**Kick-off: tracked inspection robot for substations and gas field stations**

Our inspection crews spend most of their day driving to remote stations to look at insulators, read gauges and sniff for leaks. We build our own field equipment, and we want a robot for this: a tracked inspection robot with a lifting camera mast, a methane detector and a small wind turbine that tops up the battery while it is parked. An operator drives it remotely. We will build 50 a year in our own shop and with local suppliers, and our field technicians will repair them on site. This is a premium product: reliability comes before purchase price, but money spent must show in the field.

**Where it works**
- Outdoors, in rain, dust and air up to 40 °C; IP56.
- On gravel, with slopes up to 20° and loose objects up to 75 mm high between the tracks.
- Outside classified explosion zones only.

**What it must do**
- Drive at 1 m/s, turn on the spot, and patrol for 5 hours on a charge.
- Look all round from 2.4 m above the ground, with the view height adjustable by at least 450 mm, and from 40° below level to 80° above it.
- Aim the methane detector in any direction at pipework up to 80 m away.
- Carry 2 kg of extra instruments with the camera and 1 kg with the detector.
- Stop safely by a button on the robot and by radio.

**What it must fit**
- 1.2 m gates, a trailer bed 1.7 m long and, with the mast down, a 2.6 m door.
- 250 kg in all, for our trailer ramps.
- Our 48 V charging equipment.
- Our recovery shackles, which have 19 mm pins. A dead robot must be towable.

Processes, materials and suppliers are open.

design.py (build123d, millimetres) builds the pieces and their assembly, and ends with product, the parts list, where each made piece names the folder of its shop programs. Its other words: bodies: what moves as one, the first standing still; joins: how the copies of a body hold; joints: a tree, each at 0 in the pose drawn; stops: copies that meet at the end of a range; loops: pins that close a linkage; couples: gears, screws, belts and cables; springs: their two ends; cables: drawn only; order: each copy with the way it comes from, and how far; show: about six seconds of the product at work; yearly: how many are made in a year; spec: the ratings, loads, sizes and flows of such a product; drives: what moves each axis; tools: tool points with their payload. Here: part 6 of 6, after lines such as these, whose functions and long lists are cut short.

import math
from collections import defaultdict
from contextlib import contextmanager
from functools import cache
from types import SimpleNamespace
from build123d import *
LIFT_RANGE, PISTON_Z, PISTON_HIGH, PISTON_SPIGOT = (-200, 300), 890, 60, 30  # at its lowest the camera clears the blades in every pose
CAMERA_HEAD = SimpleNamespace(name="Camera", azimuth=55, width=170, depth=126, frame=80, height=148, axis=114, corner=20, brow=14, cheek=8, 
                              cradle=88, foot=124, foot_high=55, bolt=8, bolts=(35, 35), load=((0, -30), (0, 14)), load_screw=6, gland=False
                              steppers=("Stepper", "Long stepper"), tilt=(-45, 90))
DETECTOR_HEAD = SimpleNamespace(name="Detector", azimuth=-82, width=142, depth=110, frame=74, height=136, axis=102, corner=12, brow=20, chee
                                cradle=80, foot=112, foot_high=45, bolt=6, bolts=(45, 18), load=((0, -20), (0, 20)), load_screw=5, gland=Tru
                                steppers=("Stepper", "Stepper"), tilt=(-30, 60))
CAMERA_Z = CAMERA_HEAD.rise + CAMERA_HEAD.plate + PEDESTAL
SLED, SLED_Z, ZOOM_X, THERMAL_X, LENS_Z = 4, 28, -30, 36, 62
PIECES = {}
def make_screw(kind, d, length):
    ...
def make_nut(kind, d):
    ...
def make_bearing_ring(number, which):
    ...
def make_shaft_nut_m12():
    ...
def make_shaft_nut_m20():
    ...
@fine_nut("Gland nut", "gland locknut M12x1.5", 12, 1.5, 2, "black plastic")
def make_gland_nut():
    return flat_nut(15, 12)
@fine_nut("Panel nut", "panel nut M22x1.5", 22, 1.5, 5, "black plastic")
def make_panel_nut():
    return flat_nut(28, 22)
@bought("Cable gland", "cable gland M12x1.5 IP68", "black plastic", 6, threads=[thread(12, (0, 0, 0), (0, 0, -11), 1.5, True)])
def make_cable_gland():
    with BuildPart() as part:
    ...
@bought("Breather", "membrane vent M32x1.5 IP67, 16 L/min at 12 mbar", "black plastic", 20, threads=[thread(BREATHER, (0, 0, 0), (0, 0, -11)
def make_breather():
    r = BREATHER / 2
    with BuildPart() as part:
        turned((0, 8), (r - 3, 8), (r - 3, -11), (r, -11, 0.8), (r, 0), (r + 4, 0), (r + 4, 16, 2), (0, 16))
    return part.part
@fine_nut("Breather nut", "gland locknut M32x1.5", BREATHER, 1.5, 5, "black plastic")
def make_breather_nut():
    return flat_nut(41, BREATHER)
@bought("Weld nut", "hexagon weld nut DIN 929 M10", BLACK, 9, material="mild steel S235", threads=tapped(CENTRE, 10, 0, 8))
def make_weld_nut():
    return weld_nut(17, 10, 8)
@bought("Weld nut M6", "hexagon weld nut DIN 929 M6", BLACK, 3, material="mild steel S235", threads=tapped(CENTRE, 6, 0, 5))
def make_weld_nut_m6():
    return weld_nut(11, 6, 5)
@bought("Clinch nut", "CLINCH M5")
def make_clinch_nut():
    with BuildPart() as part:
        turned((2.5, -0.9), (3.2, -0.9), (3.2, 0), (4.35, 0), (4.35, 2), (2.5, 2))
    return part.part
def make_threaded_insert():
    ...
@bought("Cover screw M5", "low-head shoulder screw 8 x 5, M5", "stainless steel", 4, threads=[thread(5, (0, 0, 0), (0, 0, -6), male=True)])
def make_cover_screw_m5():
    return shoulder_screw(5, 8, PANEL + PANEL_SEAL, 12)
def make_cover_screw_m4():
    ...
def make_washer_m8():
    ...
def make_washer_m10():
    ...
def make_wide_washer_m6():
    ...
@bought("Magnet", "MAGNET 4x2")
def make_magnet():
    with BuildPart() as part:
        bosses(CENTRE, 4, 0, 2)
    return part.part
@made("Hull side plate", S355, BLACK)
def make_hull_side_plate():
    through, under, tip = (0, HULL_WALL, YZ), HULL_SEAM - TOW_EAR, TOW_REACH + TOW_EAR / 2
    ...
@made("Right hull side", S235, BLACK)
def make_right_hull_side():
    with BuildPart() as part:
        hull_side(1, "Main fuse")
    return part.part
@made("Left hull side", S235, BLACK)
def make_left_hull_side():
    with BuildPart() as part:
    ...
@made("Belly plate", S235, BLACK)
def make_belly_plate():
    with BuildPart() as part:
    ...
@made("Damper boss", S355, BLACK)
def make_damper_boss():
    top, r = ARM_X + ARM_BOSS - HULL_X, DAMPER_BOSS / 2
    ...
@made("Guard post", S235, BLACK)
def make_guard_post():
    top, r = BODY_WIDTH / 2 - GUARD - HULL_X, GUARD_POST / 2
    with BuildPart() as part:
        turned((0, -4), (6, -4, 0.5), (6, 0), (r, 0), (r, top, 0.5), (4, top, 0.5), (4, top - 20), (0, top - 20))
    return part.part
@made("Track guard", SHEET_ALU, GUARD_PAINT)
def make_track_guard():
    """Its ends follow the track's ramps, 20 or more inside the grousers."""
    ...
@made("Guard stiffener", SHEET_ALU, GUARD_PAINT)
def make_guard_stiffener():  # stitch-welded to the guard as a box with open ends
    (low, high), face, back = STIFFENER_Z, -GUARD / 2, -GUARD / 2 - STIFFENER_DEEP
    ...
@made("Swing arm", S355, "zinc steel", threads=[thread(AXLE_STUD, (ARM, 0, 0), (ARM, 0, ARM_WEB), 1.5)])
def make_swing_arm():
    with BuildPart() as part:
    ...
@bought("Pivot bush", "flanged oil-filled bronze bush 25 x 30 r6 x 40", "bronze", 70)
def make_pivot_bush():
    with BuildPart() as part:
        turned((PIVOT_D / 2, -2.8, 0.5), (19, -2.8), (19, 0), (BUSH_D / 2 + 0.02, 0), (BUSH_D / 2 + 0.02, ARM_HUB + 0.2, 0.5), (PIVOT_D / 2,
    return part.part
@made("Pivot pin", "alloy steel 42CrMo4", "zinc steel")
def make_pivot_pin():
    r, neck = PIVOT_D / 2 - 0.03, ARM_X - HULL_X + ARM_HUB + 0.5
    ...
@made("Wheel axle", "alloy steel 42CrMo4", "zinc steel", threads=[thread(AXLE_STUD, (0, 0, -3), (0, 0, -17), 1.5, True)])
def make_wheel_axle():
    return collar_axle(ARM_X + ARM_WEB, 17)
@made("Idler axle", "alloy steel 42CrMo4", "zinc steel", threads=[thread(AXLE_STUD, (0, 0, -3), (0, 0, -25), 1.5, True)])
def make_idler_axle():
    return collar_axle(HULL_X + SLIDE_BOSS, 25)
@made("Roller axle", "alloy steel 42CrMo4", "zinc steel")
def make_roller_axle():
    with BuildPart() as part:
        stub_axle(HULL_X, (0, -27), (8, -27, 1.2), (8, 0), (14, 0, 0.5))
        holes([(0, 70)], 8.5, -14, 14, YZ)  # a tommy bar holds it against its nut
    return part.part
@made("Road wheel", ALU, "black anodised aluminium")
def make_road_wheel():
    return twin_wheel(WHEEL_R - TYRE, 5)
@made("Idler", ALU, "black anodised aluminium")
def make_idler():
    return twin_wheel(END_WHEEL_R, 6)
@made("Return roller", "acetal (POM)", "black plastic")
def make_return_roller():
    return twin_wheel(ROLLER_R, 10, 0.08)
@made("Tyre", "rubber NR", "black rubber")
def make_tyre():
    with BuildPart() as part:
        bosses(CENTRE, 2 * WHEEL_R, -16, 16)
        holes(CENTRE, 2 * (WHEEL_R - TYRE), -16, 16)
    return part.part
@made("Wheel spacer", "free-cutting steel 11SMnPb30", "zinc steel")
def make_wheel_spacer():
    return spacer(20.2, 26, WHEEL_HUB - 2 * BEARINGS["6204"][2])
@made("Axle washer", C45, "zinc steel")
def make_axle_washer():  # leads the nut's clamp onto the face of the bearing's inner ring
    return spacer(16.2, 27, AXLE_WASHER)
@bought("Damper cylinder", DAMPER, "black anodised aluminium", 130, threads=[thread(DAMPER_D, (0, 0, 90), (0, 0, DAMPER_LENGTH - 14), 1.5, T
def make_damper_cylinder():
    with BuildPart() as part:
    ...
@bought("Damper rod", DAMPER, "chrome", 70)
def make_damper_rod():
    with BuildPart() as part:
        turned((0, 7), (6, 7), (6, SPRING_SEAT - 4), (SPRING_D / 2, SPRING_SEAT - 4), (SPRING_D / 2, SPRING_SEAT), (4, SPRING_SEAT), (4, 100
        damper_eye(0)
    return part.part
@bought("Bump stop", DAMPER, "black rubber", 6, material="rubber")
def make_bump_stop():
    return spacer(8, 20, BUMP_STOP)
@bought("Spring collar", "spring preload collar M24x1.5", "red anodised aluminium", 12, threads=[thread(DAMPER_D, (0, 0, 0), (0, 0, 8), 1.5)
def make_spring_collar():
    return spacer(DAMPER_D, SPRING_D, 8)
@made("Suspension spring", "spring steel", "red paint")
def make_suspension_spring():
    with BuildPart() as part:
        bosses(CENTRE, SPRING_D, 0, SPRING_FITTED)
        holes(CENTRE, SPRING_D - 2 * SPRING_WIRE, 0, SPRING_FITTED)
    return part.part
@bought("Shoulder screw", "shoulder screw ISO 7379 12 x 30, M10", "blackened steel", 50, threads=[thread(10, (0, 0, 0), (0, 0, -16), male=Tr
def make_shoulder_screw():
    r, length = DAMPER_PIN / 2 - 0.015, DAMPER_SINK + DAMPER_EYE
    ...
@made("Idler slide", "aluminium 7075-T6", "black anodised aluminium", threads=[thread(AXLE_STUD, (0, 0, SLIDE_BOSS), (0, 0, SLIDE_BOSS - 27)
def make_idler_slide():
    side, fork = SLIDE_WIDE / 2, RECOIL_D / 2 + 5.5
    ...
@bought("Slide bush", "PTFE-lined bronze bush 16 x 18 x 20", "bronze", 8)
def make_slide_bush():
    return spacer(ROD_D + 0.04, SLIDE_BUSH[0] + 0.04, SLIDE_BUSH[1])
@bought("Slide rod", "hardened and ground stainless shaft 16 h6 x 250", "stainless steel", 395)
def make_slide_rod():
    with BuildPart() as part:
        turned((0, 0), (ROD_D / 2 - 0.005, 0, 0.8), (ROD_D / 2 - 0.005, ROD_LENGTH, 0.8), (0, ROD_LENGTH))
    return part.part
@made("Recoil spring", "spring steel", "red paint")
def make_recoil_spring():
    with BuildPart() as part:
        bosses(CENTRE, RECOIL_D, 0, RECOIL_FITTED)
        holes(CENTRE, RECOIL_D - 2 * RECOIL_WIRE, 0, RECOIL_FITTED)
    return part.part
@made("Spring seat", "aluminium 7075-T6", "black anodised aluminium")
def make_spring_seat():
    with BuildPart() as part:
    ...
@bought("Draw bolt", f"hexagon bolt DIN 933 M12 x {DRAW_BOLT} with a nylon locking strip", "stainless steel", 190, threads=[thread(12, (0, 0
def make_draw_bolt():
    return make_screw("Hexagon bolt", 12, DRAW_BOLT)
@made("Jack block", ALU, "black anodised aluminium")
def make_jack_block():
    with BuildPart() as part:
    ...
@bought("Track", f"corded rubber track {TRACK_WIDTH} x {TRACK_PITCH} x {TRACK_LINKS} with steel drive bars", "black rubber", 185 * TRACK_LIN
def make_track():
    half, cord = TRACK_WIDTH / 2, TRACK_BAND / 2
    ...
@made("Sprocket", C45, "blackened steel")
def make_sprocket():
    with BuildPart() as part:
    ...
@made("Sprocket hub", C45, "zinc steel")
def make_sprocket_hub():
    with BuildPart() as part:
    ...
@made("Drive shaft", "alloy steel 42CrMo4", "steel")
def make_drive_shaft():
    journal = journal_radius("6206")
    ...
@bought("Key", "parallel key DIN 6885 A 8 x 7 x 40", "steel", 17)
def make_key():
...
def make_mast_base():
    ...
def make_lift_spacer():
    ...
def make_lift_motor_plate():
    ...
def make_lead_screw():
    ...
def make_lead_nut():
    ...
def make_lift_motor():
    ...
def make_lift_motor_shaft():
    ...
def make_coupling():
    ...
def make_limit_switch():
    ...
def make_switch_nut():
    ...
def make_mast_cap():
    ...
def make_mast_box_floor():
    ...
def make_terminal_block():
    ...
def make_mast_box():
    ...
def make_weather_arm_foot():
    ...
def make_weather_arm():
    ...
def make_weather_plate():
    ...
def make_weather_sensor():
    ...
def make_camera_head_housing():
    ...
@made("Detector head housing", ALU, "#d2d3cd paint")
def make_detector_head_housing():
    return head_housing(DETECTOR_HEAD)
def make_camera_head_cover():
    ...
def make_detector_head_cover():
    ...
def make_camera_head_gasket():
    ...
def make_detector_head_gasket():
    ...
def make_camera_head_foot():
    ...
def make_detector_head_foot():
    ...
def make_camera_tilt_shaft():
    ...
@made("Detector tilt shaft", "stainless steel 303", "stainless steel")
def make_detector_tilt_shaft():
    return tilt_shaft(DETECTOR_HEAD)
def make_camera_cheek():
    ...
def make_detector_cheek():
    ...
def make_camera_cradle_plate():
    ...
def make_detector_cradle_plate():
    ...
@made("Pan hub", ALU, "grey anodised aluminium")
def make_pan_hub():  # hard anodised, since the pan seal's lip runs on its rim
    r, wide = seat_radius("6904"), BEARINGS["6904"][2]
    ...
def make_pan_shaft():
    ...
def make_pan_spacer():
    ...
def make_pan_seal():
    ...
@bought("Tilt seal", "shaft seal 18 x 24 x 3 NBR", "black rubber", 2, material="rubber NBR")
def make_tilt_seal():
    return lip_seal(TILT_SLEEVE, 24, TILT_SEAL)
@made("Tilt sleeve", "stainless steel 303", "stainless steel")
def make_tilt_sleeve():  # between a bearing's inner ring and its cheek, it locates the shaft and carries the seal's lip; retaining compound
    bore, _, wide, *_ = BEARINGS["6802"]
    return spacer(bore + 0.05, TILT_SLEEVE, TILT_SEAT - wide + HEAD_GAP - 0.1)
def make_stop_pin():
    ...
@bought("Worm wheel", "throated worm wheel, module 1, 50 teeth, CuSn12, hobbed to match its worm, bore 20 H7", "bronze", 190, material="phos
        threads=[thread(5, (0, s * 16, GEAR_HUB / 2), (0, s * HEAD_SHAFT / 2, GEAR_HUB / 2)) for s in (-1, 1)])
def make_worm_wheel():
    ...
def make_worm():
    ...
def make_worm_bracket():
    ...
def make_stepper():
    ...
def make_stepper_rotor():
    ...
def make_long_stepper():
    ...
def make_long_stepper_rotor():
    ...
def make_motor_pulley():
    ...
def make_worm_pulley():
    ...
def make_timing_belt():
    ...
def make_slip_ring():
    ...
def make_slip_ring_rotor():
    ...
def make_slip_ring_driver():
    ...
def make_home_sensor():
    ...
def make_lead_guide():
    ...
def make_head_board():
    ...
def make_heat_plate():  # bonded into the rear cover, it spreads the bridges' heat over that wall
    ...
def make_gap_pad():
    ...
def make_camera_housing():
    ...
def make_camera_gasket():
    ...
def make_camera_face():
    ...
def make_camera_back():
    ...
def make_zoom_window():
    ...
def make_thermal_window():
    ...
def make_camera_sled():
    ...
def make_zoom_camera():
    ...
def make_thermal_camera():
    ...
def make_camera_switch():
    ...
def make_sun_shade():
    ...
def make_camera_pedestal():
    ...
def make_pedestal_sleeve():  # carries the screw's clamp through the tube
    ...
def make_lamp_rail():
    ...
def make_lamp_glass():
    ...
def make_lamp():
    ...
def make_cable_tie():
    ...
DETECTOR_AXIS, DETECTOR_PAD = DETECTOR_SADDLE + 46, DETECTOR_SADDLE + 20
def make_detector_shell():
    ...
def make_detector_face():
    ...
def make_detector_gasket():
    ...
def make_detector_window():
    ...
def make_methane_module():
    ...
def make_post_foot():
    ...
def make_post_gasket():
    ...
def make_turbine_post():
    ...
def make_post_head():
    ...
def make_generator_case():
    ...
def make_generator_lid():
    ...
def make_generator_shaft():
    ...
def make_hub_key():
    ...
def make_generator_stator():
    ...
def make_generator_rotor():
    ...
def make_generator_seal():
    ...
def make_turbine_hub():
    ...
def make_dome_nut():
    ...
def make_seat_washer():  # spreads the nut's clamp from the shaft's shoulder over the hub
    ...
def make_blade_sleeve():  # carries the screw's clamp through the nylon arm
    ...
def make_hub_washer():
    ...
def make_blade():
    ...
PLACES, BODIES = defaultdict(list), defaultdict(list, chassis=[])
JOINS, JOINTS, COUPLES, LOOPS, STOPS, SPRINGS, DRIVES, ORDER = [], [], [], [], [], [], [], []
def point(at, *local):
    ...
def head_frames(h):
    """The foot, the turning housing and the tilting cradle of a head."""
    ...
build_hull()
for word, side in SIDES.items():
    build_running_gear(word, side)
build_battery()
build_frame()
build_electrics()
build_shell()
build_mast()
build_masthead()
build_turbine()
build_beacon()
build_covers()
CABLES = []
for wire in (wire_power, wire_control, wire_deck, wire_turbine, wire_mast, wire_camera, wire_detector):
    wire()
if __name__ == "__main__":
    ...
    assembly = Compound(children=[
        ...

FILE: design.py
        *[at * make_bearing_ring("6904", "inner") for at in PLACES["Bearing 6904 inner ring"]],  # Bearing 6904 inner ring
        *[at * make_bearing_ring("6904", "outer") for at in PLACES["Bearing 6904 outer ring"]],  # Bearing 6904 outer ring
        *[at * make_pan_spacer() for at in PLACES["Pan spacer"]],  # Pan spacer
        *[at * make_screw("Socket screw", 4, 16) for at in PLACES["Socket screw M4x16"]],  # Socket screw M4x16
        *[at * make_pan_shaft() for at in PLACES["Pan shaft"]],  # Pan shaft
        *[at * make_shaft_nut_m20() for at in PLACES["Shaft nut M20"]],  # Shaft nut M20
        *[at * make_slip_ring() for at in PLACES["Slip ring"]],  # Slip ring
        *[at * make_slip_ring_rotor() for at in PLACES["Slip ring rotor"]],  # Slip ring rotor
        *[at * make_slip_ring_driver() for at in PLACES["Slip ring driver"]],  # Slip ring driver
        *[at * make_screw("Countersunk screw", 4, 16) for at in PLACES["Countersunk screw M4x16"]],  # Countersunk screw M4x16
        *[at * make_home_sensor() for at in PLACES["Home sensor"]],  # Home sensor
        *[at * make_lead_guide() for at in PLACES["Lead guide"]],  # Lead guide
        *[at * make_worm_bracket() for at in PLACES["Worm bracket"]],  # Worm bracket
        *[at * make_worm() for at in PLACES["Worm"]],  # Worm
        *[at * make_bearing_ring("726", "inner") for at in PLACES["Bearing 726 inner ring"]],  # Bearing 726 inner ring
        *[at * make_bearing_ring("726", "outer") for at in PLACES["Bearing 726 outer ring"]],  # Bearing 726 outer ring
        *[at * make_nut("Locknut", 5) for at in PLACES["Locknut M5"]],  # Locknut M5
        *[at * make_worm_pulley() for at in PLACES["Worm pulley"]],  # Worm pulley
        *[at * make_screw("Set screw", 3, 5) for at in PLACES["Set screw M3x5"]],  # Set screw M3x5
        *[at * make_stepper() for at in PLACES["Stepper"]],  # Stepper
        *[at * make_stepper_rotor() for at in PLACES["Stepper rotor"]],  # Stepper rotor
        *[at * make_screw("Socket screw", 3, 12) for at in PLACES["Socket screw M3x12"]],  # Socket screw M3x12
        *[at * make_motor_pulley() for at in PLACES["Motor pulley"]],  # Motor pulley
        *[at * make_timing_belt() for at in PLACES["Timing belt"]],  # Timing belt

        *[at * make_screw("Button screw", 4, 16) for at in PLACES["Button screw M4x16"]],  # Button screw M4x16
        *[at * make_detector_head_foot() for at in PLACES["Detector head foot"]],  # Detector head foot
        *[at * make_pan_seal() for at in PLACES["Pan seal"]],  # Pan seal
        *[at * make_detector_head_gasket() for at in PLACES["Detector head gasket"]],  # Detector head gasket
        *[at * make_detector_head_cover() for at in PLACES["Detector head cover"]],  # Detector head cover
        *[at * make_threaded_insert() for at in PLACES["Threaded insert"]],  # Threaded insert
        *[at * make_heat_plate() for at in PLACES["Heat plate"]],  # Heat plate
        *[at * make_gap_pad() for at in PLACES["Gap pad"]],  # Gap pad
        *[at * make_head_board() for at in PLACES["Head board"]],  # Head board
        *[at * make_screw("Socket screw", 3, 5) for at in PLACES["Socket screw M3x5"]],  # Socket screw M3x5
        *[at * make_cover_screw_m4() for at in PLACES["Cover screw M4"]],  # Cover screw M4
        *[at * make_detector_cheek() for at in PLACES["Detector cheek"]],  # Detector cheek
        *[at * make_stop_pin() for at in PLACES["Stop pin"]],  # Stop pin
        *[at * make_shaft_nut_m12() for at in PLACES["Shaft nut M12"]],  # Shaft nut M12
        *[at * make_shaft_cable_seal() for at in PLACES["Shaft cable seal"]],  # Shaft cable seal
        *[at * make_wide_washer_m6() for at in PLACES["Wide washer M6"]],  # Wide washer M6
        *[at * make_screw("Button screw", 6, 12) for at in PLACES["Button screw M6x12"]],  # Button screw M6x12
        *[at * make_screw("Set screw", 4, 20) for at in PLACES["Set screw M4x20"]],  # Set screw M4x20
        *[at * make_detector_shell() for at in PLACES["Detector shell"]],  # Detector shell
        *[at * make_methane_module() for at in PLACES["Methane module"]],  # Methane module
        *[at * make_detector_gasket() for at in PLACES["Detector gasket"]],  # Detector gasket
        *[at * make_detector_face() for at in PLACES["Detector face"]],  # Detector face
        *[at * make_detector_window() for at in PLACES["Detector window"]],  # Detector window
        *[at * make_screw("Button screw", 3, 5) for at in PLACES["Button screw M3x5"]],  # Button screw M3x5
        *[at * make_detector_cradle_plate() for at in PLACES["Detector cradle plate"]],  # Detector cradle plate
        *[at * make_screw("Socket screw", 5, 40) for at in PLACES["Socket screw M5x40"]],  # Socket screw M5x40
        *[at * make_screw("Socket screw", 6, 16) for at in PLACES["Socket screw M6x16"]],  # Socket screw M6x16
        *[at * make_shim() for at in PLACES["Shim"]],  # Shim
        *[at * make_washer_m8() for at in PLACES["Washer M8"]],  # Washer M8
        *[at * make_screw("Button screw", 8, 20) for at in PLACES["Button screw M8x20"]],  # Button screw M8x20
        *[at * make_handle() for at in PLACES["Handle"]],  # Handle
        *[at * make_skirt_seal() for at in PLACES["Skirt seal"]],  # Skirt seal
        *[at * make_mast_gasket() for at in PLACES["Mast gasket"]],  # Mast gasket
        *[at * make_mast_base() for at in PLACES["Mast base"]],  # Mast base
        *[at * make_mast_cable_bush() for at in PLACES["Mast cable bush"]],  # Mast cable bush
        *[at * make_bearing_ring("6201", "inner") for at in PLACES["Bearing 6201 inner ring"]],  # Bearing 6201 inner ring
        *[at * make_bearing_ring("6201", "outer") for at in PLACES["Bearing 6201 outer ring"]],  # Bearing 6201 outer ring
        *[at * make_lead_screw() for at in PLACES["Lead screw"]],  # Lead screw
        *[at * make_lead_nut() for at in PLACES["Lead nut"]],  # Lead nut
        *[at * make_lift_spacer() for at in PLACES["Lift spacer"]],  # Lift spacer
        *[at * make_coupling() for at in PLACES["Coupling"]],  # Coupling
        *[at * make_lift_motor_plate() for at in PLACES["Lift motor plate"]],  # Lift motor plate
        *[at * make_lift_motor() for at in PLACES["Lift motor"]],  # Lift motor
        *[at * make_lift_motor_shaft() for at in PLACES["Lift motor shaft"]],  # Lift motor shaft
        *[at * make_screw("Socket screw", 3, 10) for at in PLACES["Socket screw M3x10"]],  # Socket screw M3x10
        *[at * make_mast_piston() for at in PLACES["Mast piston"]],  # Mast piston
        *[at * make_wear_band() for at in PLACES["Wear band"]],  # Wear band
        *[at * make_lift_tube() for at in PLACES["Lift tube"]],  # Lift tube
        *[at * make_lift_flange() for at in PLACES["Lift flange"]],  # Lift flange
        *[at * make_screw("Button screw", 5, 16) for at in PLACES["Button screw M5x16"]],  # Button screw M5x16
        *[at * make_mast_tube() for at in PLACES["Mast tube"]],  # Mast tube
        *[at * make_mast_flange() for at in PLACES["Mast flange"]],  # Mast flange
        *[at * make_mast_key() for at in PLACES["Mast key"]],  # Mast key
        *[at * make_screw("Button screw", 3, 8) for at in PLACES["Button screw M3x8"]],  # Button screw M3x8
        *[at * make_screw("Button screw", 5, 8) for at in PLACES["Button screw M5x8"]],  # Button screw M5x8
        *[at * make_mast_guide_ring() for at in PLACES["Mast guide ring"]],  # Mast guide ring
        *[at * make_mast_collar() for at in PLACES["Mast collar"]],  # Mast collar
        *[at * make_mast_wiper() for at in PLACES["Mast wiper"]],  # Mast wiper
        *[at * make_limit_switch() for at in PLACES["Limit switch"]],  # Limit switch
        *[at * make_switch_nut() for at in PLACES["Switch nut"]],  # Switch nut
        *[at * make_washer_m10() for at in PLACES["Washer M10"]],  # Washer M10
        *[at * make_screw("Socket screw", 10, 35) for at in PLACES["Socket screw M10x35"]],  # Socket screw M10x35
        *[at * make_mast_strap() for at in PLACES["Mast strap"]],  # Mast strap
        *[at * make_screw("Button screw", 4, 10) for at in PLACES["Button screw M4x10"]],  # Button screw M4x10
        *[at * make_mast_cap() for at in PLACES["Mast cap"]],  # Mast cap
        *[at * make_mast_box_floor() for at in PLACES["Mast box floor"]],  # Mast box floor
        *[at * make_screw("Socket screw", 6, 35) for at in PLACES["Socket screw M6x35"]],  # Socket screw M6x35
        *[at * make_mast_grommet() for at in PLACES["Mast grommet"]],  # Mast grommet
        *[at * make_terminal_block() for at in PLACES["Terminal block"]],  # Terminal block
        *[at * make_screw("Socket screw", 3, 8) for at in PLACES["Socket screw M3x8"]],  # Socket screw M3x8
        *[at * make_camera_head_housing() for at in PLACES["Camera head housing"]],  # Camera head housing
        *[at * make_camera_tilt_shaft() for at in PLACES["Camera tilt shaft"]],  # Camera tilt shaft
        *[at * make_long_stepper() for at in PLACES["Long stepper"]],  # Long stepper
        *[at * make_long_stepper_rotor() for at in PLACES["Long stepper rotor"]],  # Long stepper rotor
        *[at * make_camera_head_foot() for at in PLACES["Camera head foot"]],  # Camera head foot
        *[at * make_camera_head_gasket() for at in PLACES["Camera head gasket"]],  # Camera head gasket
        *[at * make_camera_head_cover() for at in PLACES["Camera head cover"]],  # Camera head cover
        *[at * make_camera_cheek() for at in PLACES["Camera cheek"]],  # Camera cheek
        *[at * make_camera_housing() for at in PLACES["Camera housing"]],  # Camera housing
        *[at * make_camera_gasket() for at in PLACES["Camera gasket"]],  # Camera gasket
        *[at * make_camera_back() for at in PLACES["Camera back"]],  # Camera back
        *[at * make_camera_sled() for at in PLACES["Camera sled"]],  # Camera sled
        *[at * make_screw("Button screw", 4, 8) for at in PLACES["Button screw M4x8"]],  # Button screw M4x8
        *[at * make_zoom_camera() for at in PLACES["Zoom camera"]],  # Zoom camera
        *[at * make_thermal_camera() for at in PLACES["Thermal camera"]],  # Thermal camera
        *[at * make_camera_switch() for at in PLACES["Camera switch"]],  # Camera switch
        *[at * make_camera_face() for at in PLACES["Camera face"]],  # Camera face
        *[at * make_zoom_window() for at in PLACES["Zoom window"]],  # Zoom window
        *[at * make_thermal_window() for at in PLACES["Thermal window"]],  # Thermal window
        *[at * make_sun_shade() for at in PLACES["Sun shade"]],  # Sun shade
        *[at * make_lamp_rail() for at in PLACES["Lamp rail"]],  # Lamp rail
        *[at * make_lamp() for at in PLACES["Lamp"]],  # Lamp
        *[at * make_lamp_glass() for at in PLACES["Lamp glass"]],  # Lamp glass
        *[at * make_screw("Button screw", 4, 20) for at in PLACES["Button screw M4x20"]],  # Button screw M4x20
        *[at * make_screw("Button screw", 4, 6) for at in PLACES["Button screw M4x6"]],  # Button screw M4x6
        *[at * make_camera_pedestal() for at in PLACES["Camera pedestal"]],  # Camera pedestal
        *[at * make_pedestal_sleeve() for at in PLACES["Pedestal sleeve"]],  # Pedestal sleeve
        *[at * make_camera_cradle_plate() for at in PLACES["Camera cradle plate"]],  # Camera cradle plate
        *[at * make_screw("Socket screw", 6, 50) for at in PLACES["Socket screw M6x50"]],  # Socket screw M6x50
        *[at * make_mast_box() for at in PLACES["Mast box"]],  # Mast box
        *[at * make_screw("Socket screw", 8, 20) for at in PLACES["Socket screw M8x20"]],  # Socket screw M8x20
        *[at * make_weather_arm() for at in PLACES["Weather arm"]],  # Weather arm
        *[at * make_weather_arm_foot() for at in PLACES["Weather arm foot"]],  # Weather arm foot
        *[at * make_weather_plate() for at in PLACES["Weather plate"]],  # Weather plate
        *[at * make_screw("Socket screw", 8, 25) for at in PLACES["Socket screw M8x25"]],  # Socket screw M8x25
        *[at * make_nut("Locknut", 8) for at in PLACES["Locknut M8"]],  # Locknut M8
        *[at * make_weather_sensor() for at in PLACES["Weather sensor"]],  # Weather sensor
        *[at * make_cable_tie() for at in PLACES["Cable tie"]],  # Cable tie
        *[at * make_post_gasket() for at in PLACES["Post gasket"]],  # Post gasket
        *[at * make_turbine_post() for at in PLACES["Turbine post"]],  # Turbine post
        *[at * make_post_foot() for at in PLACES["Post foot"]],  # Post foot
        *[at * make_post_head() for at in PLACES["Post head"]],  # Post head
        *[at * make_generator_case() for at in PLACES["Generator case"]],  # Generator case
        *[at * make_bearing_ring("6203", "inner") for at in PLACES["Bearing 6203 inner ring"]],  # Bearing 6203 inner ring
        *[at * make_bearing_ring("6203", "outer") for at in PLACES["Bearing 6203 outer ring"]],  # Bearing 6203 outer ring
        *[at * make_generator_shaft() for at in PLACES["Generator shaft"]],  # Generator shaft
        *[at * make_generator_stator() for at in PLACES["Generator stator"]],  # Generator stator
        *[at * make_generator_rotor() for at in PLACES["Generator rotor"]],  # Generator rotor
        *[at * make_generator_lid() for at in PLACES["Generator lid"]],  # Generator lid
        *[at * make_screw("Socket screw", 4, 40) for at in PLACES["Socket screw M4x40"]],  # Socket screw M4x40
        *[at * make_generator_seal() for at in PLACES["Generator seal"]],  # Generator seal
        *[at * make_seat_washer() for at in PLACES["Seat washer"]],  # Seat washer
        *[at * make_hub_key() for at in PLACES["Hub key"]],  # Hub key
        *[at * make_turbine_hub() for at in PLACES["Turbine hub"]],  # Turbine hub
        *[at * make_hub_washer() for at in PLACES["Hub washer"]],  # Hub washer
        *[at * make_dome_nut() for at in PLACES["Dome nut"]],  # Dome nut
        *[at * make_blade() for at in PLACES["Blade"]],  # Blade
        *[at * make_blade_sleeve() for at in PLACES["Blade sleeve"]],  # Blade sleeve
        *[at * make_screw("Socket screw", 6, 40) for at in PLACES["Socket screw M6x40"]],  # Socket screw M6x40
        *[at * make_beacon_bracket() for at in PLACES["Beacon bracket"]],  # Beacon bracket
        *[at * make_screw("Button screw", 5, 20) for at in PLACES["Button screw M5x20"]],  # Button screw M5x20
        *[at * make_beacon_base() for at in PLACES["Beacon base"]],  # Beacon base
        *[at * make_beacon_lens() for at in PLACES["Beacon lens"]],  # Beacon lens
        *[at * make_beacon_glass() for at in PLACES["Beacon glass"]],  # Beacon glass
        *[at * make_beacon_union() for at in PLACES["Beacon union"]],  # Beacon union
        *[at * make_screw("Socket screw", 6, 12) for at in PLACES["Socket screw M6x12"]],  # Socket screw M6x12
        *[at * make_stop_button() for at in PLACES["Stop button"]],  # Stop button
        *[at * make_stop_contact_block() for at in PLACES["Stop contact block"]],  # Stop contact block
        *[at * make_switch_knob() for at in PLACES["Switch knob"]],  # Switch knob
        *[at * make_turbine_brake_switch() for at in PLACES["Turbine brake switch"]],  # Turbine brake switch
        *[at * make_isolator() for at in PLACES["Isolator"]],  # Isolator
        *[at * make_charge_socket() for at in PLACES["Charge socket"]],  # Charge socket
        *[at * make_front_cover_gasket() for at in PLACES["Front cover gasket"]],  # Front cover gasket
        *[at * make_front_cover() for at in PLACES["Front cover"]],  # Front cover
        *[at * make_nose_cover_gasket() for at in PLACES["Nose cover gasket"]],  # Nose cover gasket
        *[at * make_nose_cover() for at in PLACES["Nose cover"]],  # Nose cover
        *[at * make_hatch_gasket() for at in PLACES["Hatch gasket"]],  # Hatch gasket
        *[at * make_hatch() for at in PLACES["Hatch"]],  # Hatch
    ])

product = {
    "name": "Tracked inspection robot with wind turbine",
    "yearly": 50,
    "pieces": {name: entry for name, entry in PIECES.items() if name in PLACES},
    "bodies": dict(BODIES),
    "joins": JOINS,
    "joints": JOINTS,
    "stops": STOPS,
    "loops": LOOPS,
    "couples": COUPLES,
    "springs": SPRINGS,
    "drives": DRIVES,
    "tools": [{"on": "Camera cradle plate-1", "at": point(head_frames(CAMERA_HEAD)[2], 0, 0, CAMERA_Z + LENS_Z), "payload_kg": 2},
              {"on": "Detector cradle plate-1", "at": point(head_frames(DETECTOR_HEAD)[2], 0, 0, DETECTOR_HEAD.rise + DETECTOR_AXIS), "payload_kg": 1}],

    # 48 V: battery plus - 100 A main fuse, 0.3 m from the battery's socket - bus stud of the branch fuses - isolator - contactor - a 50 A fuse for each
    #   servo drive (30 A, and 45 A at its limit of 120 N m); battery minus - the contactor's minus stud. As far as the drive fuses the leads are 16 mm2, and each drive
    #   has a 10 mm2 pair. The precharge module fills the drives' links round the contactor, and then closes it. Every other cable holds its own return.
    #   Each drive feeds its track motor and brake by the orange cable. By the green one it reads the encoder and a contact in the brake's hand release,
    #   and it stays off while that is open.
    #   Branch fuses: ahead of the isolator, the charge socket (30 A) and the wind controller (10 A, fed by the generator through its shorting switch;
    #   it dumps into the resistor outside the hull); between isolator and contactor, the converter (15 A).
    # 24 V, limited to 15 A by the converter: computer (2 A), controller board (7 A) and motion relay (5 A).
    #   The board feeds, each through its own fuse: the mast's logic and instruments (2 A), the deck head's (1 A), gas sensor, beacon, switch and router,
    #   the servo drives' logic, and the safety relay with the stop receiver. It commands the servo and lift drives by CAN.
    # 24 V for motion, behind the motion relay: lift driver (4 A; lift motor, its encoder, both limit switches and the mast light), the track brakes and
    #   the servo drives' safe torque off inputs (1 A), and, looped out of the controller board and fused there, the bridges of each head (3 A).
    # Stop: the two-channel button or the radio receiver opens the safety relay, which drops contactor and motion relay by wire. All seven drives lose
    #   their power, the track brakes close, and lead screw and worms hold. Computer, cameras and encoders stay on.
    # Both 24 V rails, RS485 and Ethernet reach each head board through its slip ring (motion on two ways, minus on three). That board drives both steppers
    #   (1.5 A; the camera's tilt 2.5 A), reads their encoders and the two home sensors on its own 5 V, and passes supply and data on through the hollow
    #   tilt shaft to the instrument. Its 0.2 ohm bridges lose up to 2 W each at 2.5 A, which filled vias and gap pads lead into the heat plate, and none at
    #   rest, when the worms hold. In the camera a switch gives each imager its own Ethernet port.
    "cables": CABLES,
    "order": ORDER,
    "show": [
        {"move": {"right sprocket": 360, "left sprocket": 360, "turbine": 360}, "seconds": 2, "steady": True},
        {"move": {"lift": LIFT_RANGE[1], "camera pan": -130, "detector pan": 50, "turbine": 630}, "seconds": 1.5},
        {"move": {"camera tilt": -35, "detector tilt": 45, "turbine": 810}, "seconds": 1},
        {"move": {"lift": LIFT_RANGE[0], "camera pan": 60, "camera tilt": 35, "detector pan": -60, "detector tilt": -15, "turbine": 1170}, "seconds": 2},
    ],
    "spec": {"grams": 250000, "volts": 48, "ip": 56, "run_hours": 5},
}
